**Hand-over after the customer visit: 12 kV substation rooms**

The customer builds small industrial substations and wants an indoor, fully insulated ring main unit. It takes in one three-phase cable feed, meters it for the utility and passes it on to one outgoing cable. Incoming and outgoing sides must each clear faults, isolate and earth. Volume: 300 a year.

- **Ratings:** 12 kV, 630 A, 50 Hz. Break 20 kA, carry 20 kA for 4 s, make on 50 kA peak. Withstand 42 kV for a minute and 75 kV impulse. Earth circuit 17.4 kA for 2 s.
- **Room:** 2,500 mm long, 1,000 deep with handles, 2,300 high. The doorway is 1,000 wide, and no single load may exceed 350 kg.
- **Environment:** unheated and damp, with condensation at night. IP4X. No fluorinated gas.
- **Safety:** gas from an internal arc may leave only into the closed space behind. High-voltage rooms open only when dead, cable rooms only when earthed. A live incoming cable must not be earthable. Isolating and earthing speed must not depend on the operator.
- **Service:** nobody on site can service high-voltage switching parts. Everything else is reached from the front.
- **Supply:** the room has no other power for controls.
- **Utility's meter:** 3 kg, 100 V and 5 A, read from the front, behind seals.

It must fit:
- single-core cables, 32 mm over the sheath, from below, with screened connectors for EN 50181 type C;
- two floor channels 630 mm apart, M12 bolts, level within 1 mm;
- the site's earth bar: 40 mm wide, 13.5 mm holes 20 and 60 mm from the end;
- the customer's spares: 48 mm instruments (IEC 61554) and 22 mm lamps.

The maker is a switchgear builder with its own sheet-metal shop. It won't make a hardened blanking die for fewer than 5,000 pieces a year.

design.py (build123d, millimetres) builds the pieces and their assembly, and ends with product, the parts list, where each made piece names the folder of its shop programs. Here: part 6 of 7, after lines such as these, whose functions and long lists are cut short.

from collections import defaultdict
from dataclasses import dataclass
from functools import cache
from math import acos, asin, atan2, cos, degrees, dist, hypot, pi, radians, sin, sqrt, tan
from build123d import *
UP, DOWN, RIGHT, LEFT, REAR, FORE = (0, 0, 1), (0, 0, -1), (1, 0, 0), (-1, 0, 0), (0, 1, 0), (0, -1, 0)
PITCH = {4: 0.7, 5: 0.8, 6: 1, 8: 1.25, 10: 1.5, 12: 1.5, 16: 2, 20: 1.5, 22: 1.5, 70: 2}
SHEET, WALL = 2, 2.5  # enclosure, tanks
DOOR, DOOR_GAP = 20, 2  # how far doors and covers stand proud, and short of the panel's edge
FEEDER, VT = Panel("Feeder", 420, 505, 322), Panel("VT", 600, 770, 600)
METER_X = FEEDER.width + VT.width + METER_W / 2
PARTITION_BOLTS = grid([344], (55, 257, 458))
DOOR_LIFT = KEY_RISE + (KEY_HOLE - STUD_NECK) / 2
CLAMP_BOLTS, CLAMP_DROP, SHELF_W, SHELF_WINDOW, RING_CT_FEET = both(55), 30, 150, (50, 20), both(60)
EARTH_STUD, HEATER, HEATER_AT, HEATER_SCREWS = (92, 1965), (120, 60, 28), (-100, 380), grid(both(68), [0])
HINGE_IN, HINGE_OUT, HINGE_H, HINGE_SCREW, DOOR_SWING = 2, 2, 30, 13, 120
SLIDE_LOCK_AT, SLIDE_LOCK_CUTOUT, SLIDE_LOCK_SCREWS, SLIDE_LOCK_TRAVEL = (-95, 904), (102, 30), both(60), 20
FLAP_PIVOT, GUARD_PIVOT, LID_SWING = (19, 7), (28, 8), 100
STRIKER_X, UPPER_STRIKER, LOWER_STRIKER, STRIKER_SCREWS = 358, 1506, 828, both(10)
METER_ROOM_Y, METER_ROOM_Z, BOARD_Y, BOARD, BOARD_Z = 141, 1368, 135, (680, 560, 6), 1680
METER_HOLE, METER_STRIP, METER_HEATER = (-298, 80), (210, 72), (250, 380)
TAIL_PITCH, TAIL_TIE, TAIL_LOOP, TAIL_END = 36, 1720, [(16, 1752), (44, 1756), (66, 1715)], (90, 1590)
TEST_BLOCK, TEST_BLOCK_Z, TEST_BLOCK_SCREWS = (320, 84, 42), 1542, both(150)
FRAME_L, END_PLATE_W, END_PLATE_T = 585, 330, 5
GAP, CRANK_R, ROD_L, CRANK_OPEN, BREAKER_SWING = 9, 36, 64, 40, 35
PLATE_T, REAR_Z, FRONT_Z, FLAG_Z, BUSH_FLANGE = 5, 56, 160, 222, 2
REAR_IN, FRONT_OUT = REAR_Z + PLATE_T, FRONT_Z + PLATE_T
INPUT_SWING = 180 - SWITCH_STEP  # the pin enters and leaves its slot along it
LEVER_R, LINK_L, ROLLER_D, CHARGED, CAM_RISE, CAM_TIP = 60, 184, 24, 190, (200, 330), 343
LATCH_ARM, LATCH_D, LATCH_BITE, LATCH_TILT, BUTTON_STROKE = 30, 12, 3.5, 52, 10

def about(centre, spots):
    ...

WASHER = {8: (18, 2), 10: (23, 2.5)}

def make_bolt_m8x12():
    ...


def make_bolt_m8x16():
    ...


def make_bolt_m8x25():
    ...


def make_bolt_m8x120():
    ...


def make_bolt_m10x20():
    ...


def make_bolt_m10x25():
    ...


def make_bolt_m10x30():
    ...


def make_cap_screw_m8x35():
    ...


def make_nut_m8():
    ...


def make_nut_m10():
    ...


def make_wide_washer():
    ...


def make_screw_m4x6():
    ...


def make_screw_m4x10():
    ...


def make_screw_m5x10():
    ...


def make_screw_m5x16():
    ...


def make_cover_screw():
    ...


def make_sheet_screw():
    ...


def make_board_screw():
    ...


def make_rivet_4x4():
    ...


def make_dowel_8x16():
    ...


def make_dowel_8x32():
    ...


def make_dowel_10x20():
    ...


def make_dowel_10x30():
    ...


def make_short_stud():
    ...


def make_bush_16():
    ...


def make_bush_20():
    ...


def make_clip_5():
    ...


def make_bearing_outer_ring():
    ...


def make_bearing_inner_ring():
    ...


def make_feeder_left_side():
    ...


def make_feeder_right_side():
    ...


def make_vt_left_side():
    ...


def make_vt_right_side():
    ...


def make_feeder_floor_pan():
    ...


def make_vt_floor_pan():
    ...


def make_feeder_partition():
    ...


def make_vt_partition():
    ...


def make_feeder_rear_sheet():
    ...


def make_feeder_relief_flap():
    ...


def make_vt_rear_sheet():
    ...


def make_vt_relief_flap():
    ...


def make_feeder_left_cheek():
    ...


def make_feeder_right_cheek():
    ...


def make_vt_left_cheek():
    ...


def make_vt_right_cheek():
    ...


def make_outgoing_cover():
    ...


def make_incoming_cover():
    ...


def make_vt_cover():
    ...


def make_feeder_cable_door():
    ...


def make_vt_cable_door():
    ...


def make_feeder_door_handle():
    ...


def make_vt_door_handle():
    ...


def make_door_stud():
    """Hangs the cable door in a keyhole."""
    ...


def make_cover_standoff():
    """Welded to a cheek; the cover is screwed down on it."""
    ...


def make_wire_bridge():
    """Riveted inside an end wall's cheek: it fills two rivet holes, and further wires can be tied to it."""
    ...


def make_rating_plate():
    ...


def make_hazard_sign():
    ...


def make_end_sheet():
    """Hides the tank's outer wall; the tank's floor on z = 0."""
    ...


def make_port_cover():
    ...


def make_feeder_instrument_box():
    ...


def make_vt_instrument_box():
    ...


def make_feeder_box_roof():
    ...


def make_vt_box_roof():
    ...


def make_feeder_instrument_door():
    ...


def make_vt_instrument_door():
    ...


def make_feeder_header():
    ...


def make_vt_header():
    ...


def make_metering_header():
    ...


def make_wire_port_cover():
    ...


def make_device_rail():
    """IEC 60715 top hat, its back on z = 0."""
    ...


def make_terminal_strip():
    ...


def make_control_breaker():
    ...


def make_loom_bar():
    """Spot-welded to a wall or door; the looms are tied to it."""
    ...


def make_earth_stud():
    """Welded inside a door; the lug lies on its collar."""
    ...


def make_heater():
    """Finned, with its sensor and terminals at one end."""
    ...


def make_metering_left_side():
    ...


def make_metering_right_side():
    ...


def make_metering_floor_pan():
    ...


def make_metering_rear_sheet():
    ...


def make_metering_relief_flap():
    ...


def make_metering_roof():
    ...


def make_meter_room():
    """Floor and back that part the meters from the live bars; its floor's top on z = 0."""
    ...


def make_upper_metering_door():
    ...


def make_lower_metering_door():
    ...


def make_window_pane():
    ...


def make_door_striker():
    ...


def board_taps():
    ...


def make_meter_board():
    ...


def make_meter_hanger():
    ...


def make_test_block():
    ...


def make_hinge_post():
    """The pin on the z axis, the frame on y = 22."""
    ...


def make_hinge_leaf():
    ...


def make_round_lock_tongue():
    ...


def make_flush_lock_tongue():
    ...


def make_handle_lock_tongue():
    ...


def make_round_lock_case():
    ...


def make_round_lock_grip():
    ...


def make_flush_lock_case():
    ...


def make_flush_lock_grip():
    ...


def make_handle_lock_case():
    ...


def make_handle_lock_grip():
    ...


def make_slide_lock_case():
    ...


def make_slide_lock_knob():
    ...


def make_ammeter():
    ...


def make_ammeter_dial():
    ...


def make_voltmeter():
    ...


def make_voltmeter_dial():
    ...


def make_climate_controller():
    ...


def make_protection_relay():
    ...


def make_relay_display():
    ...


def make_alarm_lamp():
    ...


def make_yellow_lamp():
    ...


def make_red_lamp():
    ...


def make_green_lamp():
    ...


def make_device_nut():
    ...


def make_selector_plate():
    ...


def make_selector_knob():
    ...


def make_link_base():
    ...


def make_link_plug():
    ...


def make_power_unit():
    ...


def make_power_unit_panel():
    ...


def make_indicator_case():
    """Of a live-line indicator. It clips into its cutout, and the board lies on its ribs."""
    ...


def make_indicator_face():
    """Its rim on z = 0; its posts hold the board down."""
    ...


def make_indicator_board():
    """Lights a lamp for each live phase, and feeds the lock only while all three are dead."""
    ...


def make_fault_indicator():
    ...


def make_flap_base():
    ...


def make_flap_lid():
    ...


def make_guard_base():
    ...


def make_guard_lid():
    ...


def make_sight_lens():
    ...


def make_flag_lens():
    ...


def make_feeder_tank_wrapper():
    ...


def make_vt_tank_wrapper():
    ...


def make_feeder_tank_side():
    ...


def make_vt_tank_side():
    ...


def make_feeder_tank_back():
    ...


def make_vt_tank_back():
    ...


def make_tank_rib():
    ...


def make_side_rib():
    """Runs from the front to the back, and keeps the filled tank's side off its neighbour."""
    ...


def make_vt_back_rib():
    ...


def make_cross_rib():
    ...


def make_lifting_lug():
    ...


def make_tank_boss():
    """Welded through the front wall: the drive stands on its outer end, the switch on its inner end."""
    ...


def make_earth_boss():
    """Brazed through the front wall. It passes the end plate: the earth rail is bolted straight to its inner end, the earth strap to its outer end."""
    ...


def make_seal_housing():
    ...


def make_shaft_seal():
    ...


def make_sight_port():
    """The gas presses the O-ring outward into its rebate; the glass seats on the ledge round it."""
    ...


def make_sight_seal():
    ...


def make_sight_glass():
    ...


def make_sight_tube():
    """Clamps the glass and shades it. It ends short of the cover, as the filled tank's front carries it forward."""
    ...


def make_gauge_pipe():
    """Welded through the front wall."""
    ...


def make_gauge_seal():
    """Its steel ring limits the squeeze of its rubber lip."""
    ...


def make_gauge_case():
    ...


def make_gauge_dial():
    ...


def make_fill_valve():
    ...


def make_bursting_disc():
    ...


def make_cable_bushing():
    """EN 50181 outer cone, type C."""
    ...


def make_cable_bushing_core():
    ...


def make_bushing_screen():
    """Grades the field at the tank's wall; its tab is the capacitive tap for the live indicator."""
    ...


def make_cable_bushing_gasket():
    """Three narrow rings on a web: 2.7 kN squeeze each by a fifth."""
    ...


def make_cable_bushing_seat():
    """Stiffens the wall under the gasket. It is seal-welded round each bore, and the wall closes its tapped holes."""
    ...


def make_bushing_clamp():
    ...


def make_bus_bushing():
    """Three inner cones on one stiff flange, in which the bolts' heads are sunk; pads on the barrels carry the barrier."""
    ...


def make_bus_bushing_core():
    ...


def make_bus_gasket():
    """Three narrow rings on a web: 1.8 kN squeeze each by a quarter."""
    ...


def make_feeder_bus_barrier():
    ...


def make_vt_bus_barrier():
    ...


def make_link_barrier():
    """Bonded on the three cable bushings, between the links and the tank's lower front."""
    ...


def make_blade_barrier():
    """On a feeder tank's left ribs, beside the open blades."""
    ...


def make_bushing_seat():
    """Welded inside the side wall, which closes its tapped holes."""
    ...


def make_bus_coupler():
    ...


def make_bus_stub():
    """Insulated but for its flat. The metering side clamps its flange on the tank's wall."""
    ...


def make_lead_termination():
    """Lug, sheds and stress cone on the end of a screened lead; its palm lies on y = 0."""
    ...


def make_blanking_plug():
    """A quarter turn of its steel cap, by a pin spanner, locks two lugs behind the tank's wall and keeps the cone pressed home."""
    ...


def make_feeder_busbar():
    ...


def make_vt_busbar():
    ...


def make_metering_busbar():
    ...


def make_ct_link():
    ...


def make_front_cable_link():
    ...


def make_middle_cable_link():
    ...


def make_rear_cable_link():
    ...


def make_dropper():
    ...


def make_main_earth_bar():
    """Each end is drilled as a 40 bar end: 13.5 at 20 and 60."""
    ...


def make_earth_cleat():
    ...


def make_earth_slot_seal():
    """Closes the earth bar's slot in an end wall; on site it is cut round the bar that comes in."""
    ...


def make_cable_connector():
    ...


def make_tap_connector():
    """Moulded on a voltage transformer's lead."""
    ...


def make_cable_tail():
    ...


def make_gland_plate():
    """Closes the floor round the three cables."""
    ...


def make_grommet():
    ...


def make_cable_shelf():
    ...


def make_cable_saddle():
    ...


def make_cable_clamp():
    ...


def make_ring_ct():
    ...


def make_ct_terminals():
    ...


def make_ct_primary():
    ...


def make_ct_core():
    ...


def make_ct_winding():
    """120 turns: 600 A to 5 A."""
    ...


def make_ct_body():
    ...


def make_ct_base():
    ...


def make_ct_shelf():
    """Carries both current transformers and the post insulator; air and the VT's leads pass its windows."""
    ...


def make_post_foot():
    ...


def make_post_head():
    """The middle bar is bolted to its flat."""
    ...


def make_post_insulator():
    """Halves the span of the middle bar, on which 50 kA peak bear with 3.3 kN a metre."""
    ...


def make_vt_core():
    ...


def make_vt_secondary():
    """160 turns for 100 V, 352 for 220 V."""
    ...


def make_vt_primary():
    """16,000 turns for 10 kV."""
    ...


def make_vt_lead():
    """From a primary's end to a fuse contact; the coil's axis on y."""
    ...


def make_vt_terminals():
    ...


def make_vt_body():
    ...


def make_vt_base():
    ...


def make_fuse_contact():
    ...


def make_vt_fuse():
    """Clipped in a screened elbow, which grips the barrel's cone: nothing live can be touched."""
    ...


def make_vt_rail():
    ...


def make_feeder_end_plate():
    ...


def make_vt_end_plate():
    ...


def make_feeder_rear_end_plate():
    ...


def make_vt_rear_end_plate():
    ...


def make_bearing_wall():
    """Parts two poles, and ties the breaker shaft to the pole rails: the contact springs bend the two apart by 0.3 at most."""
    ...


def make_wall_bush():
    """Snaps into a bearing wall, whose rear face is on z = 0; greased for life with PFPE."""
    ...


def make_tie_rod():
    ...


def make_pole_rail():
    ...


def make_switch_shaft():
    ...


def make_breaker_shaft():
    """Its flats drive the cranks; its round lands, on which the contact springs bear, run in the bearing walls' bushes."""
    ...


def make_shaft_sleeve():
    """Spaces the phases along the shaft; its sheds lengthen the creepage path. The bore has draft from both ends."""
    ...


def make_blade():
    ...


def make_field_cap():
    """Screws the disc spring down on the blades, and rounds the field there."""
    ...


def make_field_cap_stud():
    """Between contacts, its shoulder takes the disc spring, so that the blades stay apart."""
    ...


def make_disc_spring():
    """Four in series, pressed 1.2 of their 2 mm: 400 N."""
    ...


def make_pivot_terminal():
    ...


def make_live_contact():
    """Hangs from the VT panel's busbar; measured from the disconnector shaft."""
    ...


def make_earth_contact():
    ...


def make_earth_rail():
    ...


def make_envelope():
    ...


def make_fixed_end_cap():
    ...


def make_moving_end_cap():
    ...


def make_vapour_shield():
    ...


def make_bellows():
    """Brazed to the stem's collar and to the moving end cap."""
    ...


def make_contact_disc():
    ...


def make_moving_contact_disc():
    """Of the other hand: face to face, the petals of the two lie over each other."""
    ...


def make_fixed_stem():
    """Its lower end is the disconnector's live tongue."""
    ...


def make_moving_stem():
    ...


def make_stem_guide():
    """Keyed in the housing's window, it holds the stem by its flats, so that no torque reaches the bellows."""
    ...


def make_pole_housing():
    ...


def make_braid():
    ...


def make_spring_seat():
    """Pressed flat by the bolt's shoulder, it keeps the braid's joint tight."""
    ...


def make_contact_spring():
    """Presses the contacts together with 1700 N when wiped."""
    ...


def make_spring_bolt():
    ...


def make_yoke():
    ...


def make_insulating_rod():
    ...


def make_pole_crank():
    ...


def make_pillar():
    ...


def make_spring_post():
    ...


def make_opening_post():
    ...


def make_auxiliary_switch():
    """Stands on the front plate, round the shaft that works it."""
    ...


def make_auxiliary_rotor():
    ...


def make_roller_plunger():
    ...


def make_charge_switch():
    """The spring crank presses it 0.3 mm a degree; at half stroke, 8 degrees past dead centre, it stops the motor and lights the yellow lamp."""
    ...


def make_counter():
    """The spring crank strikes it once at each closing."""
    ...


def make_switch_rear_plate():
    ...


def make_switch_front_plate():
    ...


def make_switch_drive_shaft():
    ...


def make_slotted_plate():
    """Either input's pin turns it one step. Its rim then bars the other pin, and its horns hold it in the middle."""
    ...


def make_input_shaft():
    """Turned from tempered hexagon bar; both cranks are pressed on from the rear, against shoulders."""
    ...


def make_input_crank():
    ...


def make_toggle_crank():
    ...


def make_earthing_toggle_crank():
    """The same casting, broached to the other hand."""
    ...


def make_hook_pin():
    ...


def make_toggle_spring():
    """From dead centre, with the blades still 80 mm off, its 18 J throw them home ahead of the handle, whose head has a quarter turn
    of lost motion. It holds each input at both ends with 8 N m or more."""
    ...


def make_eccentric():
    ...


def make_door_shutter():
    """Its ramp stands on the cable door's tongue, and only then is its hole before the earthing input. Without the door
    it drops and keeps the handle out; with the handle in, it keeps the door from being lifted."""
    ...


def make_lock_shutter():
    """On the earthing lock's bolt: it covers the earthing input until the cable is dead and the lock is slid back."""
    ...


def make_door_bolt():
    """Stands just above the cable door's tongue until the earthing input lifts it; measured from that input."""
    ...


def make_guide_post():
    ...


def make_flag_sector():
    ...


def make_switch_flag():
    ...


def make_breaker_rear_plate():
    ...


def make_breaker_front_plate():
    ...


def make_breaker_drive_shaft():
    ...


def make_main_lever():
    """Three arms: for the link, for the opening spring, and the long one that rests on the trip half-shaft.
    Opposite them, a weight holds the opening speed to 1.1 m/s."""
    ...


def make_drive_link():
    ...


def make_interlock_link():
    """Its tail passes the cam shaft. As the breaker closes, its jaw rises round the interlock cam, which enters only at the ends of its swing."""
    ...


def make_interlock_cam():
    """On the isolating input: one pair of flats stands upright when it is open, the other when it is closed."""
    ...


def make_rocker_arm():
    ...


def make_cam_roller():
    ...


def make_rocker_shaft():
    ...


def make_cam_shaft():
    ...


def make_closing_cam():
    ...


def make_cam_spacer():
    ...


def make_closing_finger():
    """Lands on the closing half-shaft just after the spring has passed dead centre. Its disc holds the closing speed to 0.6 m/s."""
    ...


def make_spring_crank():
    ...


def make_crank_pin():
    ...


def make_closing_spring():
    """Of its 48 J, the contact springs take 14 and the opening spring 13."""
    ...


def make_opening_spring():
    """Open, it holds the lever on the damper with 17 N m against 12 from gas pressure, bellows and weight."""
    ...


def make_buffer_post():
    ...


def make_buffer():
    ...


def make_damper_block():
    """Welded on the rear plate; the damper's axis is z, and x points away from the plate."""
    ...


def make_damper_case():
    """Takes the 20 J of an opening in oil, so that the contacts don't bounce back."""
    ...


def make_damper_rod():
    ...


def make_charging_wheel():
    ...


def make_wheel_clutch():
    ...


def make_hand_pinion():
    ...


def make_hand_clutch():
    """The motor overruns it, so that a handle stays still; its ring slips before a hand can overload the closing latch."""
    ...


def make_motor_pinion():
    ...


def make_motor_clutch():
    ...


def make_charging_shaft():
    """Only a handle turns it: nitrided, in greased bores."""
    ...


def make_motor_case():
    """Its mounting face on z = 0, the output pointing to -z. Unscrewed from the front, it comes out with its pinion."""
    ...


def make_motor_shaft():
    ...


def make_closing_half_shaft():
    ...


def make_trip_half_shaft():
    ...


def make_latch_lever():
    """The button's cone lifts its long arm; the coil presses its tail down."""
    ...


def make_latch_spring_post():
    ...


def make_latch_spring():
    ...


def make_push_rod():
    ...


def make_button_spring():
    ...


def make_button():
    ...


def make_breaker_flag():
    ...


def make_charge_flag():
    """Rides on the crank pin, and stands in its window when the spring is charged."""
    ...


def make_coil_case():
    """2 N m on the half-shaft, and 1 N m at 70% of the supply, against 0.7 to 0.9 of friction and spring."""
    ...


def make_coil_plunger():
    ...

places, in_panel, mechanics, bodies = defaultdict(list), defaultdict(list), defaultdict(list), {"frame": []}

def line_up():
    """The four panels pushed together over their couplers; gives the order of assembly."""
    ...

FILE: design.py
# ---------------------------------------------------------------- materials and finishes
STEEL, MILD, CARBON, ALLOY, FREE_CUTTING = "steel DC01", "mild steel S235", "steel C45", "alloy steel 42CrMo4", "free-cutting steel 11SMnPb30"
STAINLESS, ALUMINIUM, SHEET_ALUMINIUM, COPPER = "stainless steel 304", "aluminium 6061-T6", "aluminium 5052-H32", "copper ETP"
BRASS, SHEET_BRASS, ACETAL, NYLON = "brass C360", "brass C260", "acetal (POM)", "PA6-GF30 V0"
CASE_STEEL, BALL_STEEL, SPRING_STEEL, PURE_COPPER = "case-hardening steel 16MnCr5", "bearing steel 100Cr6", "spring steel", "copper OFHC"
CONTACT_ALLOY, ALUMINA, KOVAR, BELLOWS_STEEL = "copper-chromium contact", "ceramic Al2O3", "nickel alloy Kovar", "stainless steel 316L"
HARD_COPPER, STRUCTURAL = "copper CuCr1Zr", "structural steel S355"
PHENOLIC, CAST_NYLON, ACRYLIC, ABS = "phenolic laminate", "PA6 cast", "acrylic", "ABS V0"
EPOXY, LAMINATE, RUBBER, CORE_STEEL = "cast epoxy", "G10 laminate", "rubber EPDM", "grain-oriented electrical steel"
GREY, BLUE, DARK_BLUE = "#d9dddd paint", "#3aa6fb paint", "#0563b4 paint"
ZINC, BLACK, BRIGHT, SILVER, RESIN, GLASS_GREEN = "zinc steel", "blackened steel", "stainless steel", "silver", "#8a2f1e plastic", "#b9c48a plastic"


def thread(outside, d, start, end):
    return {"male": outside, "d": d, "pitch": PITCH[d], "from": list(start), "to": list(end)}


def male(d, start, end, at=(0, 0)):
    return thread(True, d, (*at, start), (*at, end))


def female(d, start, end, at=(0, 0)):
    return thread(False, d, (*at, start), (*at, end))


def made(folder, material, finish, **more):
    return {"folder": folder, "material": material, "finish": finish, **more}


def bought(name, material, finish, grams, **more):
    return {"bought": name, "material": material, "finish": finish, "grams": grams, **more}


def combi_screw(kind, d, length, grams):
    return bought(f"{kind} M{d}x{length} 8.8 with captive conical washer, DIN 6900-5", "bolt steel 23MnB4", ZINC, grams, threads=[male(d, WASHER[d][1] - length, 0)])


def dowel(d, length, grams):
    return bought(f"hardened dowel pin ISO 8734 {d}m6 x {length}", BALL_STEEL, "steel", grams)


def captive(spots):
    return [male(4, FRONT_Z, FRONT_OUT, at) for at in spots]


DEVICE_THREAD = male(22, 0, -18)
PARTITION_THREADS = [thread(False, 8, *((s * (FEEDER.half - SHEET - deep), y - FEEDER.partition, z) for deep in (0, SHEET + 2))) for s in (-1, 1) for y, z in PARTITION_BOLTS]
HEATER_THREADS = [thread(False, 4, (x, 0, z), (x, SHEET, z)) for x, z in about(HEATER_AT, HEATER_SCREWS)]
METER_HEATER_THREADS = [thread(False, 4, (SHEET, *at), (0, *at)) for at in about(METER_HEATER, HEATER_SCREWS)]
RING_CT_THREADS = [{"male": True, "d": 4.8, "pitch": -1.6, "from": [0, y, 0], "to": [0, y, -6]} for y in RING_CT_FEET]
SHELF_THREADS = [thread(False, 8, (x, SHELF_W / 2 - SHEET, -CLAMP_DROP), (x, SHELF_W / 2 + 2, -CLAMP_DROP)) for x in CLAMP_BOLTS]
RAIL_ENDS = [female(8, 0, 20), female(8, FRAME_L, FRAME_L - 20)]


def meter_tails():
    """The wires that wait, tied in a loop, for the utility's meter."""
    top, y = TEST_BLOCK_Z + TEST_BLOCK[1] / 2, BOARD_Y - TEST_BLOCK[2] / 2
    phases = list(zip("ABC", (-TAIL_PITCH, 0, TAIL_PITCH), ("yellow", "green", "red")))
    ends = {phase: {"on": "Test block-1", "by": "screw", "at": [METER_X + x, y, top], "out": list(UP), "row": list(RIGHT), "pitch": TAIL_PITCH / 3}
            for phase, x, _ in phases}
    ends["meter"] = {"by": "open", "at": [METER_X + TAIL_END[0], y - 30, TAIL_END[1]], "out": [-0.2, 0, 1], "row": [1, 0, 0.2], "pitch": 4}
    nets = [(f"{phase} {net}", f"{phase}.{pin}", colour) for phase, _, colour in phases for pin, net in enumerate(("current in", "voltage", "current out"), 1)]
    return {"name": "Meter tails", "after": "Test block-1", "ends": ends, "holds": {"tie": {"at": [METER_X, y, TAIL_TIE], "along": [0.3, 0, 1]}},
            "runs": [["A", 145, "tie"], ["B", 140, "tie"], ["C", 150, "tie"],
                     {"via": ["tie", 238, *([METER_X + x, y - 10, z] for x, z in TAIL_LOOP), "meter"], "dressed": True}],
            "wires": [[net, start, f"meter.{k}", f"2.5 mm2 {colour}"] for k, (net, start, colour) in enumerate(nets, 1)]}


def move(seconds, *moves):
    """moves: (panels, joint, value)."""
    return {"move": {f"{panel} {joint}": value for panels, joint, value in moves for panel in panels.split()}, "seconds": seconds}


def show():
    feeders, gas, meter = "incoming outgoing", "incoming vt outgoing", "metering"
    latches = ("upper latch 1", "lower latch 1", "lower latch 2", "lock handle")
    return [
        move(0.4, (gas, "isolating flap", LID_SWING), (feeders, "closing guard", LID_SWING), (feeders, "trip guard", LID_SWING), (feeders, "selector", 45)),
        move(1, (gas, "isolating input", INPUT_SWING), (feeders, "cam", CHARGED)),
        move(0.3, (feeders, "closing button", BUTTON_STROKE)),
        move(0.1, (feeders, "cam", CAM_RISE[0])),
        move(0.1, (feeders, "cam", CAM_RISE[1]), (feeders, "breaker", BREAKER_SWING)),
        move(0.3, (feeders, "cam", 360), (feeders, "closing button", 0)),
        {"light": True, "seconds": 0.3},
        move(0.3, (feeders, "trip button", BUTTON_STROKE)),
        move(0.2, (feeders, "breaker", 0)),
        move(0.7, (gas, "isolating input", 0), (feeders, "trip button", 0), (gas, "earthing flap", LID_SWING), ("incoming", "slide lock", SLIDE_LOCK_TRAVEL)),
        move(0.7, (gas, "earthing input", INPUT_SWING)),
        move(0.4, (gas, "lock", 90), (gas, "cable door", DOOR_LIFT), *((meter, latch, 90) for latch in latches)),
        move(1.5, (gas, "instrument door", 90), (meter, "upper door", 80), (meter, "lower door", 80)),
    ]


if __name__ == "__main__":
    order = line_up()
    assembly = Compound(children=[
        *[at * make_bolt_m8x12() for at in places["Bolt M8x12"]],  # Bolt M8x12
        *[at * make_bolt_m8x16() for at in places["Bolt M8x16"]],  # Bolt M8x16
        *[at * make_bolt_m8x25() for at in places["Bolt M8x25"]],  # Bolt M8x25
        *[at * make_bolt_m8x120() for at in places["Bolt M8x120"]],  # Bolt M8x120
        *[at * make_bolt_m10x20() for at in places["Bolt M10x20"]],  # Bolt M10x20
        *[at * make_bolt_m10x25() for at in places["Bolt M10x25"]],  # Bolt M10x25
        *[at * make_bolt_m10x30() for at in places["Bolt M10x30"]],  # Bolt M10x30
        *[at * make_cap_screw_m8x35() for at in places["Cap screw M8x35"]],  # Cap screw M8x35
        *[at * make_nut_m8() for at in places["Nut M8"]],  # Nut M8
        *[at * make_nut_m10() for at in places["Nut M10"]],  # Nut M10
        *[at * make_wide_washer() for at in places["Wide washer"]],  # Wide washer
        *[at * make_screw_m4x6() for at in places["Screw M4x6"]],  # Screw M4x6
        *[at * make_screw_m4x10() for at in places["Screw M4x10"]],  # Screw M4x10
        *[at * make_screw_m5x10() for at in places["Screw M5x10"]],  # Screw M5x10
        *[at * make_screw_m5x16() for at in places["Screw M5x16"]],  # Screw M5x16
        *[at * make_cover_screw() for at in places["Cover screw"]],  # Cover screw
        *[at * make_sheet_screw() for at in places["Sheet screw"]],  # Sheet screw
        *[at * make_board_screw() for at in places["Board screw"]],  # Board screw
        *[at * make_rivet_4x4() for at in places["Rivet 4x4"]],  # Rivet 4x4
        *[at * make_dowel_8x16() for at in places["Dowel 8x16"]],  # Dowel 8x16
        *[at * make_dowel_8x32() for at in places["Dowel 8x32"]],  # Dowel 8x32
        *[at * make_dowel_10x20() for at in places["Dowel 10x20"]],  # Dowel 10x20
        *[at * make_dowel_10x30() for at in places["Dowel 10x30"]],  # Dowel 10x30
        *[at * make_short_stud() for at in places["Short stud"]],  # Short stud
        *[at * make_bush_16() for at in places["Bush 16"]],  # Bush 16
        *[at * make_bush_20() for at in places["Bush 20"]],  # Bush 20
        *[at * make_clip_5() for at in places["Clip 5"]],  # Clip 5
        *[at * make_bearing_outer_ring() for at in places["Bearing outer ring"]],  # Bearing outer ring
        *[at * make_bearing_inner_ring() for at in places["Bearing inner ring"]],  # Bearing inner ring
        *[at * make_feeder_left_side() for at in places["Feeder left side"]],  # Feeder left side
        *[at * make_feeder_right_side() for at in places["Feeder right side"]],  # Feeder right side
        *[at * make_vt_left_side() for at in places["VT left side"]],  # VT left side
        *[at * make_vt_right_side() for at in places["VT right side"]],  # VT right side
        *[at * make_feeder_floor_pan() for at in places["Feeder floor pan"]],  # Feeder floor pan
        *[at * make_vt_floor_pan() for at in places["VT floor pan"]],  # VT floor pan
        *[at * make_feeder_partition() for at in places["Feeder partition"]],  # Feeder partition
        *[at * make_vt_partition() for at in places["VT partition"]],  # VT partition
        *[at * make_feeder_rear_sheet() for at in places["Feeder rear sheet"]],  # Feeder rear sheet
        *[at * make_feeder_relief_flap() for at in places["Feeder relief flap"]],  # Feeder relief flap
        *[at * make_vt_rear_sheet() for at in places["VT rear sheet"]],  # VT rear sheet
        *[at * make_vt_relief_flap() for at in places["VT relief flap"]],  # VT relief flap
        *[at * make_feeder_left_cheek() for at in places["Feeder left cheek"]],  # Feeder left cheek
        *[at * make_feeder_right_cheek() for at in places["Feeder right cheek"]],  # Feeder right cheek
        *[at * make_vt_left_cheek() for at in places["VT left cheek"]],  # VT left cheek
        *[at * make_vt_right_cheek() for at in places["VT right cheek"]],  # VT right cheek
        *[at * make_outgoing_cover() for at in places["Outgoing cover"]],  # Outgoing cover
        *[at * make_incoming_cover() for at in places["Incoming cover"]],  # Incoming cover
        *[at * make_vt_cover() for at in places["VT cover"]],  # VT cover
        *[at * make_feeder_cable_door() for at in places["Feeder cable door"]],  # Feeder cable door
        *[at * make_vt_cable_door() for at in places["VT cable door"]],  # VT cable door
        *[at * make_feeder_door_handle() for at in places["Feeder door handle"]],  # Feeder door handle
        *[at * make_vt_door_handle() for at in places["VT door handle"]],  # VT door handle
        *[at * make_door_stud() for at in places["Door stud"]],  # Door stud
        *[at * make_cover_standoff() for at in places["Cover standoff"]],  # Cover standoff
        *[at * make_wire_bridge() for at in places["Wire bridge"]],  # Wire bridge
        *[at * make_rating_plate() for at in places["Rating plate"]],  # Rating plate
        *[at * make_hazard_sign() for at in places["Hazard sign"]],  # Hazard sign
        *[at * make_end_sheet() for at in places["End sheet"]],  # End sheet
        *[at * make_port_cover() for at in places["Port cover"]],  # Port cover
        *[at * make_feeder_instrument_box() for at in places["Feeder instrument box"]],  # Feeder instrument box
        *[at * make_vt_instrument_box() for at in places["VT instrument box"]],  # VT instrument box
        *[at * make_feeder_box_roof() for at in places["Feeder box roof"]],  # Feeder box roof
        *[at * make_vt_box_roof() for at in places["VT box roof"]],  # VT box roof
        *[at * make_feeder_instrument_door() for at in places["Feeder instrument door"]],  # Feeder instrument door
        *[at * make_vt_instrument_door() for at in places["VT instrument door"]],  # VT instrument door
        *[at * make_feeder_header() for at in places["Feeder header"]],  # Feeder header
        *[at * make_vt_header() for at in places["VT header"]],  # VT header
        *[at * make_metering_header() for at in places["Metering header"]],  # Metering header
        *[at * make_wire_port_cover() for at in places["Wire port cover"]],  # Wire port cover
        *[at * make_device_rail() for at in places["Device rail"]],  # Device rail
        *[at * make_terminal_strip() for at in places["Terminal strip"]],  # Terminal strip
        *[at * make_control_breaker() for at in places["Control breaker"]],  # Control breaker
        *[at * make_loom_bar() for at in places["Loom bar"]],  # Loom bar
        *[at * make_earth_stud() for at in places["Earth stud"]],  # Earth stud
        *[at * make_heater() for at in places["Heater"]],  # Heater
        *[at * make_metering_left_side() for at in places["Metering left side"]],  # Metering left side
        *[at * make_metering_right_side() for at in places["Metering right side"]],  # Metering right side
        *[at * make_metering_floor_pan() for at in places["Metering floor pan"]],  # Metering floor pan
        *[at * make_metering_rear_sheet() for at in places["Metering rear sheet"]],  # Metering rear sheet
        *[at * make_metering_relief_flap() for at in places["Metering relief flap"]],  # Metering relief flap
        *[at * make_metering_roof() for at in places["Metering roof"]],  # Metering roof
        *[at * make_meter_room() for at in places["Meter room"]],  # Meter room
        *[at * make_upper_metering_door() for at in places["Upper metering door"]],  # Upper metering door
        *[at * make_lower_metering_door() for at in places["Lower metering door"]],  # Lower metering door
        *[at * make_window_pane() for at in places["Window pane"]],  # Window pane
        *[at * make_door_striker() for at in places["Door striker"]],  # Door striker
        *[at * make_meter_board() for at in places["Meter board"]],  # Meter board
        *[at * make_meter_hanger() for at in places["Meter hanger"]],  # Meter hanger
        *[at * make_test_block() for at in places["Test block"]],  # Test block
        *[at * make_hinge_post() for at in places["Hinge post"]],  # Hinge post
        *[at * make_hinge_leaf() for at in places["Hinge leaf"]],  # Hinge leaf
        *[at * make_round_lock_tongue() for at in places["Round lock tongue"]],  # Round lock tongue
        *[at * make_flush_lock_tongue() for at in places["Flush lock tongue"]],  # Flush lock tongue
        *[at * make_handle_lock_tongue() for at in places["Handle lock tongue"]],  # Handle lock tongue
        *[at * make_round_lock_case() for at in places["Round lock case"]],  # Round lock case
        *[at * make_round_lock_grip() for at in places["Round lock grip"]],  # Round lock grip
        *[at * make_flush_lock_case() for at in places["Flush lock case"]],  # Flush lock case
        *[at * make_flush_lock_grip() for at in places["Flush lock grip"]],  # Flush lock grip
        *[at * make_handle_lock_case() for at in places["Handle lock case"]],  # Handle lock case
        *[at * make_handle_lock_grip() for at in places["Handle lock grip"]],  # Handle lock grip
        *[at * make_slide_lock_case() for at in places["Slide lock case"]],  # Slide lock case
        *[at * make_slide_lock_knob() for at in places["Slide lock knob"]],  # Slide lock knob
        *[at * make_ammeter() for at in places["Ammeter"]],  # Ammeter
        *[at * make_ammeter_dial() for at in places["Ammeter dial"]],  # Ammeter dial
        *[at * make_voltmeter() for at in places["Voltmeter"]],  # Voltmeter
        *[at * make_voltmeter_dial() for at in places["Voltmeter dial"]],  # Voltmeter dial
        *[at * make_climate_controller() for at in places["Climate controller"]],  # Climate controller
        *[at * make_protection_relay() for at in places["Protection relay"]],  # Protection relay
        *[at * make_relay_display() for at in places["Relay display"]],  # Relay display
        *[at * make_alarm_lamp() for at in places["Alarm lamp"]],  # Alarm lamp
        *[at * make_yellow_lamp() for at in places["Yellow lamp"]],  # Yellow lamp
        *[at * make_red_lamp() for at in places["Red lamp"]],  # Red lamp
        *[at * make_green_lamp() for at in places["Green lamp"]],  # Green lamp
        *[at * make_device_nut() for at in places["Device nut"]],  # Device nut
        *[at * make_selector_plate() for at in places["Selector plate"]],  # Selector plate
        *[at * make_selector_knob() for at in places["Selector knob"]],  # Selector knob

        *[at * make_link_base() for at in places["Link base"]],  # Link base
        *[at * make_link_plug() for at in places["Link plug"]],  # Link plug
        *[at * make_power_unit() for at in places["Power unit"]],  # Power unit
        *[at * make_power_unit_panel() for at in places["Power unit panel"]],  # Power unit panel
        *[at * make_indicator_case() for at in places["Indicator case"]],  # Indicator case
        *[at * make_indicator_board() for at in places["Indicator board"]],  # Indicator board
        *[at * make_indicator_face() for at in places["Indicator face"]],  # Indicator face
        *[at * make_fault_indicator() for at in places["Fault indicator"]],  # Fault indicator
        *[at * make_flap_base() for at in places["Flap base"]],  # Flap base
        *[at * make_flap_lid() for at in places["Flap lid"]],  # Flap lid
        *[at * make_guard_base() for at in places["Guard base"]],  # Guard base
        *[at * make_guard_lid() for at in places["Guard lid"]],  # Guard lid
        *[at * make_sight_lens() for at in places["Sight lens"]],  # Sight lens
        *[at * make_flag_lens() for at in places["Flag lens"]],  # Flag lens
        *[at * make_feeder_tank_wrapper() for at in places["Feeder tank wrapper"]],  # Feeder tank wrapper
        *[at * make_vt_tank_wrapper() for at in places["VT tank wrapper"]],  # VT tank wrapper
        *[at * make_feeder_tank_side() for at in places["Feeder tank side"]],  # Feeder tank side
        *[at * make_vt_tank_side() for at in places["VT tank side"]],  # VT tank side
        *[at * make_feeder_tank_back() for at in places["Feeder tank back"]],  # Feeder tank back
        *[at * make_vt_tank_back() for at in places["VT tank back"]],  # VT tank back
        *[at * make_tank_rib() for at in places["Tank rib"]],  # Tank rib
        *[at * make_side_rib() for at in places["Side rib"]],  # Side rib
        *[at * make_vt_back_rib() for at in places["VT back rib"]],  # VT back rib
        *[at * make_cross_rib() for at in places["Cross rib"]],  # Cross rib
        *[at * make_lifting_lug() for at in places["Lifting lug"]],  # Lifting lug
        *[at * make_tank_boss() for at in places["Tank boss"]],  # Tank boss
        *[at * make_earth_boss() for at in places["Earth boss"]],  # Earth boss
        *[at * make_seal_housing() for at in places["Seal housing"]],  # Seal housing
        *[at * make_shaft_seal() for at in places["Shaft seal"]],  # Shaft seal
        *[at * make_sight_port() for at in places["Sight port"]],  # Sight port
        *[at * make_sight_seal() for at in places["Sight seal"]],  # Sight seal
        *[at * make_sight_glass() for at in places["Sight glass"]],  # Sight glass
        *[at * make_sight_tube() for at in places["Sight tube"]],  # Sight tube
        *[at * make_gauge_pipe() for at in places["Gauge pipe"]],  # Gauge pipe
        *[at * make_gauge_seal() for at in places["Gauge seal"]],  # Gauge seal
        *[at * make_gauge_case() for at in places["Gauge case"]],  # Gauge case
        *[at * make_gauge_dial() for at in places["Gauge dial"]],  # Gauge dial
        *[at * make_fill_valve() for at in places["Fill valve"]],  # Fill valve
        *[at * make_bursting_disc() for at in places["Bursting disc"]],  # Bursting disc
        *[at * make_cable_bushing() for at in places["Cable bushing"]],  # Cable bushing
        *[at * make_cable_bushing_core() for at in places["Cable bushing core"]],  # Cable bushing core
        *[at * make_bushing_screen() for at in places["Bushing screen"]],  # Bushing screen
        *[at * make_cable_bushing_gasket() for at in places["Cable bushing gasket"]],  # Cable bushing gasket
        *[at * make_cable_bushing_seat() for at in places["Cable bushing seat"]],  # Cable bushing seat
        *[at * make_bushing_clamp() for at in places["Bushing clamp"]],  # Bushing clamp
        *[at * make_bus_bushing() for at in places["Bus bushing"]],  # Bus bushing
        *[at * make_bus_bushing_core() for at in places["Bus bushing core"]],  # Bus bushing core
        *[at * make_bus_gasket() for at in places["Bus gasket"]],  # Bus gasket
        *[at * make_feeder_bus_barrier() for at in places["Feeder bus barrier"]],  # Feeder bus barrier
        *[at * make_vt_bus_barrier() for at in places["VT bus barrier"]],  # VT bus barrier
        *[at * make_link_barrier() for at in places["Link barrier"]],  # Link barrier
        *[at * make_blade_barrier() for at in places["Blade barrier"]],  # Blade barrier
        *[at * make_bushing_seat() for at in places["Bushing seat"]],  # Bushing seat
        *[at * make_bus_coupler() for at in places["Bus coupler"]],  # Bus coupler
        *[at * make_bus_stub() for at in places["Bus stub"]],  # Bus stub
        *[at * make_lead_termination() for at in places["Lead termination"]],  # Lead termination
        *[at * make_blanking_plug() for at in places["Blanking plug"]],  # Blanking plug
        *[at * make_feeder_busbar() for at in places["Feeder busbar"]],  # Feeder busbar
        *[at * make_vt_busbar() for at in places["VT busbar"]],  # VT busbar
        *[at * make_metering_busbar() for at in places["Metering busbar"]],  # Metering busbar
        *[at * make_ct_link() for at in places["CT link"]],  # CT link
        *[at * make_front_cable_link() for at in places["Front cable link"]],  # Front cable link
        *[at * make_middle_cable_link() for at in places["Middle cable link"]],  # Middle cable link
        *[at * make_rear_cable_link() for at in places["Rear cable link"]],  # Rear cable link
        *[at * make_dropper() for at in places["Dropper"]],  # Dropper
        *[at * make_main_earth_bar() for at in places["Main earth bar"]],  # Main earth bar
        *[at * make_earth_cleat() for at in places["Earth cleat"]],  # Earth cleat
        *[at * make_earth_slot_seal() for at in places["Earth slot seal"]],  # Earth slot seal
        *[at * make_cable_connector() for at in places["Cable connector"]],  # Cable connector
        *[at * make_tap_connector() for at in places["Tap connector"]],  # Tap connector
        *[at * make_cable_tail() for at in places["Cable tail"]],  # Cable tail
        *[at * make_gland_plate() for at in places["Gland plate"]],  # Gland plate
        *[at * make_grommet() for at in places["Grommet"]],  # Grommet
        *[at * make_cable_shelf() for at in places["Cable shelf"]],  # Cable shelf
        *[at * make_cable_saddle() for at in places["Cable saddle"]],  # Cable saddle
        *[at * make_cable_clamp() for at in places["Cable clamp"]],  # Cable clamp
        *[at * make_ring_ct() for at in places["Ring CT"]],  # Ring CT
        *[at * make_ct_primary() for at in places["CT primary"]],  # CT primary
        *[at * make_ct_core() for at in places["CT core"]],  # CT core
        *[at * make_ct_winding() for at in places["CT winding"]],  # CT winding
        *[at * make_ct_terminals() for at in places["CT terminals"]],  # CT terminals
        *[at * make_ct_body() for at in places["CT body"]],  # CT body
        *[at * make_ct_base() for at in places["CT base"]],  # CT base
        *[at * make_ct_shelf() for at in places["CT shelf"]],  # CT shelf
        *[at * make_post_foot() for at in places["Post foot"]],  # Post foot
        *[at * make_post_head() for at in places["Post head"]],  # Post head
        *[at * make_post_insulator() for at in places["Post insulator"]],  # Post insulator
        *[at * make_vt_core() for at in places["VT core"]],  # VT core
        *[at * make_vt_secondary() for at in places["VT secondary"]],  # VT secondary
        *[at * make_vt_primary() for at in places["VT primary"]],  # VT primary
        *[at * make_vt_lead() for at in places["VT lead"]],  # VT lead
        *[at * make_vt_terminals() for at in places["VT terminals"]],  # VT terminals
        *[at * make_vt_body() for at in places["VT body"]],  # VT body
        *[at * make_vt_base() for at in places["VT base"]],  # VT base
        *[at * make_fuse_contact() for at in places["Fuse contact"]],  # Fuse contact
        *[at * make_vt_fuse() for at in places["VT fuse"]],  # VT fuse
        *[at * make_vt_rail() for at in places["VT rail"]],  # VT rail
        *[at * make_feeder_end_plate() for at in places["Feeder end plate"]],  # Feeder end plate
        *[at * make_vt_end_plate() for at in places["VT end plate"]],  # VT end plate
        *[at * make_feeder_rear_end_plate() for at in places["Feeder rear end plate"]],  # Feeder rear end plate
        *[at * make_vt_rear_end_plate() for at in places["VT rear end plate"]],  # VT rear end plate
        *[at * make_bearing_wall() for at in places["Bearing wall"]],  # Bearing wall
        *[at * make_wall_bush() for at in places["Wall bush"]],  # Wall bush
        *[at * make_tie_rod() for at in places["Tie rod"]],  # Tie rod
        *[at * make_pole_rail() for at in places["Pole rail"]],  # Pole rail
        *[at * make_switch_shaft() for at in places["Switch shaft"]],  # Switch shaft
        *[at * make_breaker_shaft() for at in places["Breaker shaft"]],  # Breaker shaft
        *[at * make_shaft_sleeve() for at in places["Shaft sleeve"]],  # Shaft sleeve
        *[at * make_blade() for at in places["Blade"]],  # Blade
        *[at * make_field_cap() for at in places["Field cap"]],  # Field cap
        *[at * make_field_cap_stud() for at in places["Field cap stud"]],  # Field cap stud
        *[at * make_disc_spring() for at in places["Disc spring"]],  # Disc spring
        *[at * make_pivot_terminal() for at in places["Pivot terminal"]],  # Pivot terminal
        *[at * make_live_contact() for at in places["Live contact"]],  # Live contact
        *[at * make_earth_contact() for at in places["Earth contact"]],  # Earth contact
        *[at * make_earth_rail() for at in places["Earth rail"]],  # Earth rail
        *[at * make_envelope() for at in places["Envelope"]],  # Envelope
        *[at * make_fixed_end_cap() for at in places["Fixed end cap"]],  # Fixed end cap
        *[at * make_moving_end_cap() for at in places["Moving end cap"]],  # Moving end cap
        *[at * make_vapour_shield() for at in places["Vapour shield"]],  # Vapour shield
        *[at * make_bellows() for at in places["Bellows"]],  # Bellows
        *[at * make_contact_disc() for at in places["Contact disc"]],  # Contact disc
        *[at * make_moving_contact_disc() for at in places["Moving contact disc"]],  # Moving contact disc
        *[at * make_fixed_stem() for at in places["Fixed stem"]],  # Fixed stem
        *[at * make_moving_stem() for at in places["Moving stem"]],  # Moving stem
        *[at * make_stem_guide() for at in places["Stem guide"]],  # Stem guide
        *[at * make_pole_housing() for at in places["Pole housing"]],  # Pole housing
        *[at * make_braid() for at in places["Braid"]],  # Braid
        *[at * make_spring_seat() for at in places["Spring seat"]],  # Spring seat
        *[at * make_contact_spring() for at in places["Contact spring"]],  # Contact spring
        *[at * make_spring_bolt() for at in places["Spring bolt"]],  # Spring bolt
        *[at * make_yoke() for at in places["Yoke"]],  # Yoke
        *[at * make_insulating_rod() for at in places["Insulating rod"]],  # Insulating rod
        *[at * make_pole_crank() for at in places["Pole crank"]],  # Pole crank
        *[at * make_pillar() for at in places["Pillar"]],  # Pillar
        *[at * make_spring_post() for at in places["Spring post"]],  # Spring post
        *[at * make_opening_post() for at in places["Opening post"]],  # Opening post
        *[at * make_auxiliary_switch() for at in places["Auxiliary switch"]],  # Auxiliary switch
        *[at * make_auxiliary_rotor() for at in places["Auxiliary rotor"]],  # Auxiliary rotor
        *[at * make_charge_switch() for at in places["Charge switch"]],  # Charge switch
        *[at * make_roller_plunger() for at in places["Charge switch plunger"]],  # Charge switch plunger
        *[at * make_counter() for at in places["Counter"]],  # Counter
        *[at * make_roller_plunger() for at in places["Counter plunger"]],  # Counter plunger
        *[at * make_switch_rear_plate() for at in places["Switch rear plate"]],  # Switch rear plate
        *[at * make_switch_front_plate() for at in places["Switch front plate"]],  # Switch front plate
        *[at * make_switch_drive_shaft() for at in places["Switch drive shaft"]],  # Switch drive shaft
        *[at * make_slotted_plate() for at in places["Slotted plate"]],  # Slotted plate
        *[at * make_input_shaft() for at in places["Input shaft"]],  # Input shaft
        *[at * make_input_crank() for at in places["Input crank"]],  # Input crank
        *[at * make_toggle_crank() for at in places["Toggle crank"]],  # Toggle crank
        *[at * make_earthing_toggle_crank() for at in places["Earthing toggle crank"]],  # Earthing toggle crank
        *[at * make_hook_pin() for at in places["Hook pin"]],  # Hook pin
        *[at * make_toggle_spring() for at in places["Toggle spring"]],  # Toggle spring
        *[at * make_eccentric() for at in places["Eccentric"]],  # Eccentric
        *[at * make_door_shutter() for at in places["Door shutter"]],  # Door shutter
        *[at * make_lock_shutter() for at in places["Lock shutter"]],  # Lock shutter
        *[at * make_door_bolt() for at in places["Door bolt"]],  # Door bolt
        *[at * make_guide_post() for at in places["Guide post"]],  # Guide post
        *[at * make_flag_sector() for at in places["Flag sector"]],  # Flag sector
        *[at * make_switch_flag() for at in places["Switch flag"]],  # Switch flag
        *[at * make_breaker_rear_plate() for at in places["Breaker rear plate"]],  # Breaker rear plate
        *[at * make_breaker_front_plate() for at in places["Breaker front plate"]],  # Breaker front plate
        *[at * make_breaker_drive_shaft() for at in places["Breaker drive shaft"]],  # Breaker drive shaft
        *[at * make_main_lever() for at in places["Main lever"]],  # Main lever
        *[at * make_drive_link() for at in places["Drive link"]],  # Drive link
        *[at * make_interlock_link() for at in places["Interlock link"]],  # Interlock link
        *[at * make_interlock_cam() for at in places["Interlock cam"]],  # Interlock cam
        *[at * make_rocker_arm() for at in places["Rocker arm"]],  # Rocker arm
        *[at * make_cam_roller() for at in places["Cam roller"]],  # Cam roller
        *[at * make_rocker_shaft() for at in places["Rocker shaft"]],  # Rocker shaft
        *[at * make_cam_shaft() for at in places["Cam shaft"]],  # Cam shaft
        *[at * make_closing_cam() for at in places["Closing cam"]],  # Closing cam
        *[at * make_cam_spacer() for at in places["Cam spacer"]],  # Cam spacer
        *[at * make_closing_finger() for at in places["Closing finger"]],  # Closing finger
        *[at * make_spring_crank() for at in places["Spring crank"]],  # Spring crank
        *[at * make_crank_pin() for at in places["Crank pin"]],  # Crank pin
        *[at * make_closing_spring() for at in places["Closing spring"]],  # Closing spring
        *[at * make_opening_spring() for at in places["Opening spring"]],  # Opening spring
        *[at * make_buffer_post() for at in places["Buffer post"]],  # Buffer post
        *[at * make_buffer() for at in places["Buffer"]],  # Buffer
        *[at * make_damper_block() for at in places["Damper block"]],  # Damper block
        *[at * make_damper_case() for at in places["Damper case"]],  # Damper case
        *[at * make_damper_rod() for at in places["Damper rod"]],  # Damper rod
        *[at * make_charging_wheel() for at in places["Charging wheel"]],  # Charging wheel
        *[at * make_wheel_clutch() for at in places["Wheel clutch"]],  # Wheel clutch
        *[at * make_hand_pinion() for at in places["Hand pinion"]],  # Hand pinion
        *[at * make_hand_clutch() for at in places["Hand clutch"]],  # Hand clutch
        *[at * make_motor_pinion() for at in places["Motor pinion"]],  # Motor pinion
        *[at * make_motor_clutch() for at in places["Motor clutch"]],  # Motor clutch
        *[at * make_charging_shaft() for at in places["Charging shaft"]],  # Charging shaft
        *[at * make_motor_case() for at in places["Motor case"]],  # Motor case
        *[at * make_motor_shaft() for at in places["Motor shaft"]],  # Motor shaft
        *[at * make_closing_half_shaft() for at in places["Closing half shaft"]],  # Closing half shaft
        *[at * make_trip_half_shaft() for at in places["Trip half shaft"]],  # Trip half shaft
        *[at * make_latch_lever() for at in places["Latch lever"]],  # Latch lever
        *[at * make_latch_spring_post() for at in places["Latch spring post"]],  # Latch spring post
        *[at * make_latch_spring() for at in places["Latch spring"]],  # Latch spring
        *[at * make_push_rod() for at in places["Push rod"]],  # Push rod
        *[at * make_button_spring() for at in places["Button spring"]],  # Button spring
        *[at * make_button() for at in places["Button"]],  # Button
        *[at * make_button() for at in places["Trip button"]],  # Trip button
        *[at * make_breaker_flag() for at in places["Breaker flag"]],  # Breaker flag
        *[at * make_charge_flag() for at in places["Charge flag"]],  # Charge flag
        *[at * make_coil_case() for at in places["Coil case"]],  # Coil case
        *[at * make_coil_plunger() for at in places["Coil plunger"]],  # Coil plunger
    ])

    product = {
        "name": "Four-panel 12 kV gas-insulated ring main unit",
        "yearly": 300,
        "pieces": {
            "Bolt M8x12": {"bought": "ISO4017 M8x12"},
            "Bolt M8x16": {"bought": "ISO4017 M8x16"},
            "Bolt M8x25": combi_screw("hexagon bolt", 8, 25, 17),
            "Bolt M8x120": combi_screw("hexagon bolt", 8, 120, 52),
            "Bolt M10x20": {"bought": "ISO4017 M10x20"},
            "Bolt M10x25": combi_screw("hexagon bolt", 10, 25, 30),
            "Bolt M10x30": combi_screw("hexagon bolt", 10, 30, 33),
            "Cap screw M8x35": combi_screw("socket cap screw", 8, 35, 22),
            "Nut M8": {"bought": "ISO4032 M8"},
            "Nut M10": {"bought": "ISO4032 M10"},
            "Wide washer": bought("wide washer ISO 7093-1 M8, 24 x 2", MILD, ZINC, 6),
            "Screw M4x6": {"bought": "ISO7045 M4x6"},
            "Screw M4x10": {"bought": "ISO7045 M4x10"},
            "Screw M5x10": {"bought": "ISO7045 M5x10"},
            "Screw M5x16": {"bought": "ISO7045 M5x16"},
            "Cover screw": {"bought": "ISO7045 M6x12", "finish": "chrome"},
            "Sheet screw": {"bought": "TAPPING 4.8x9.5"},
            "Board screw": {"bought": "TAPPING 4.8x16"},
            "Rivet 4x4": {"bought": "RIVET 4x4"},
            "Dowel 8x16": dowel(8, 16, 6),
            "Dowel 8x32": dowel(8, 32, 12),
            "Dowel 10x20": dowel(10, 20, 12),
            "Dowel 10x30": dowel(10, 30, 18),
            "Short stud": bought("weld screw DIN 34817 M8x16", STAINLESS, BRIGHT, 13, threads=[male(8, 0, 16 - WALL)]),
            "Bush 16": bought("flanged bronze bush 16x20x7", "phosphor bronze", "bronze", 9),
            "Bush 20": bought("flanged bronze bush 20x24x7", "phosphor bronze", "bronze", 11),
            "Clip 5": {"bought": "DIN6799 5"},
            "Bearing outer ring": {"bought": "BEARING 6004"},
            "Bearing inner ring": {"bought": "BEARING 6004"},
            "Feeder left side": made("feeder_left_side", STEEL, GREY),
            "Feeder right side": made("feeder_right_side", STEEL, GREY),
            "VT left side": made("vt_left_side", STEEL, GREY),
            "VT right side": made("vt_right_side", STEEL, GREY),
            "Feeder floor pan": made("feeder_floor_pan", STEEL, GREY),
            "VT floor pan": made("vt_floor_pan", STEEL, GREY),
            "Feeder partition": made("feeder_partition", STEEL, GREY, threads=PARTITION_THREADS + HEATER_THREADS),
            "VT partition": made("vt_partition", STEEL, GREY, threads=HEATER_THREADS),
            "Feeder rear sheet": made("feeder_rear_sheet", STEEL, GREY),
            "Feeder relief flap": made("feeder_relief_flap", STEEL, GREY),
            "VT rear sheet": made("vt_rear_sheet", STEEL, GREY),
            "VT relief flap": made("vt_relief_flap", STEEL, GREY),
            "Feeder left cheek": made("feeder_left_cheek", STEEL, GREY),
            "Feeder right cheek": made("feeder_right_cheek", STEEL, GREY),
            "VT left cheek": made("vt_left_cheek", STEEL, GREY),
            "VT right cheek": made("vt_right_cheek", STEEL, GREY),
            "Outgoing cover": made("outgoing_cover", STEEL, BLUE),
            "Incoming cover": made("incoming_cover", STEEL, BLUE),
            "VT cover": made("vt_cover", STEEL, BLUE),
            "Feeder cable door": made("feeder_cable_door", STEEL, GREY),
            "VT cable door": made("vt_cable_door", STEEL, GREY),
            "Feeder door handle": made("feeder_door_handle", STEEL, GREY),
            "VT door handle": made("vt_door_handle", STEEL, GREY),
            "Door stud": made("door_stud", MILD, GREY, threads=[female(5, 0, 10)]),
            "Cover standoff": made("cover_standoff", MILD, GREY, threads=[female(6, DOOR - SHEET, DOOR - SHEET - 13)]),
            "Wire bridge": made("wire_bridge", STEEL, ZINC),
            "Rating plate": made("rating_plate", SHEET_ALUMINIUM, "#2b2b30 paint"),
            "Hazard sign": made("hazard_sign", SHEET_ALUMINIUM, "#f5c400 paint"),
            "End sheet": made("end_sheet", STEEL, GREY),
            "Port cover": bought("blind grommet 100", RUBBER, "black rubber", 45),
            "Feeder instrument box": made("feeder_instrument_box", STEEL, GREY),
            "VT instrument box": made("vt_instrument_box", STEEL, GREY),
            "Feeder box roof": made("feeder_box_roof", STEEL, GREY),
            "VT box roof": made("vt_box_roof", STEEL, GREY),
            "Feeder instrument door": made("feeder_instrument_door", STEEL, GREY),
            "VT instrument door": made("vt_instrument_door", STEEL, GREY),
            "Feeder header": made("feeder_header", STEEL, DARK_BLUE),
            "VT header": made("vt_header", STEEL, DARK_BLUE),
            "Metering header": made("metering_header", STEEL, DARK_BLUE),
            "Wire port cover": bought("membrane grommet 130 x 54", RUBBER, "black rubber", 40),
            "Device rail": bought("DIN rail 35 x 7.5, 340 long", "galvanised steel DX51D", ZINC, 120),
            "Terminal strip": bought("36 rail terminals 4 mm2 with bridges, earth terminal and end clamps, 500 V 32 A", "PA6", "#9a9c9e plastic", 360),
            "Control breaker": bought("miniature circuit breaker, two poles, 250 V 6 A", "PA6", "white plastic", 230),
            "Loom bar": made("loom_bar", STEEL, GREY),
            "Earth stud": bought("earthing weld stud M5x12 with collar, nut and toothed washer", MILD, "copper", 5),
            "Heater": bought("cabinet heater 220 V 50 W with thermal fuse, humidity sensor and captive screws", "aluminium 6063-T6", "aluminium", 280, threads=[male(4, -SHEET, 0, at) for at in HEATER_SCREWS]),
            "Metering left side": made("metering_left_side", STEEL, GREY, threads=METER_HEATER_THREADS),
            "Metering right side": made("metering_right_side", STEEL, GREY),
            "Metering floor pan": made("metering_floor_pan", STEEL, GREY),
            "Metering rear sheet": made("metering_rear_sheet", STEEL, GREY),
            "Metering relief flap": made("metering_relief_flap", STEEL, GREY),
            "Metering roof": made("metering_roof", STEEL, GREY),
            "Meter room": made("meter_room", STEEL, GREY),
            "Upper metering door": made("upper_metering_door", STEEL, BLUE),
            "Lower metering door": made("lower_metering_door", STEEL, GREY),
            "Window pane": made("window_pane", ACRYLIC, "clear"),
            "Door striker": made("door_striker", MILD, ZINC, threads=[female(4, 0, 4, (0, y)) for y in STRIKER_SCREWS]),
            "Meter board": made("meter_board", PHENOLIC, "#6e5c48 plastic", threads=[female(5, 0, BOARD[2], at) for at in board_taps()]),
            "Meter hanger": bought("adjustable meter hanger 256 x 50", "ABS", "#d5d8ee plastic", 110),
            "Test block": bought("metering test terminal block, three-phase, 660 V 10 A", "PC", "#d5d8ee plastic", 650),
            "Hinge post": bought("stainless cabinet hinge 30 x 22 with weld-on leaf, 120 degrees", STAINLESS, "chrome", 25, threads=[thread(False, 5, (HINGE_SCREW, DOOR + HINGE_OUT, 0), (HINGE_SCREW, DOOR + HINGE_OUT - 8, 0))]),
            "Hinge leaf": bought("stainless cabinet hinge 30 x 22 with weld-on leaf, 120 degrees", STAINLESS, "chrome", 16),
            "Round lock tongue": bought("quarter-turn cabinet lock 28", MILD, ZINC, 15),
            "Flush lock tongue": bought("flush swing-handle lock 90 x 28", MILD, ZINC, 12),
            "Handle lock tongue": bought("electromagnetic door lock with handle, 48 V 5 W", MILD, ZINC, 22),
            "Round lock case": bought("quarter-turn cabinet lock 28", "zinc", "chrome", 30),
            "Round lock grip": bought("quarter-turn cabinet lock 28", "zinc", "chrome", 30),
            "Flush lock case": bought("flush swing-handle lock 90 x 28", "zinc", "chrome", 130),
            "Flush lock grip": bought("flush swing-handle lock 90 x 28", "zinc", "chrome", 55),
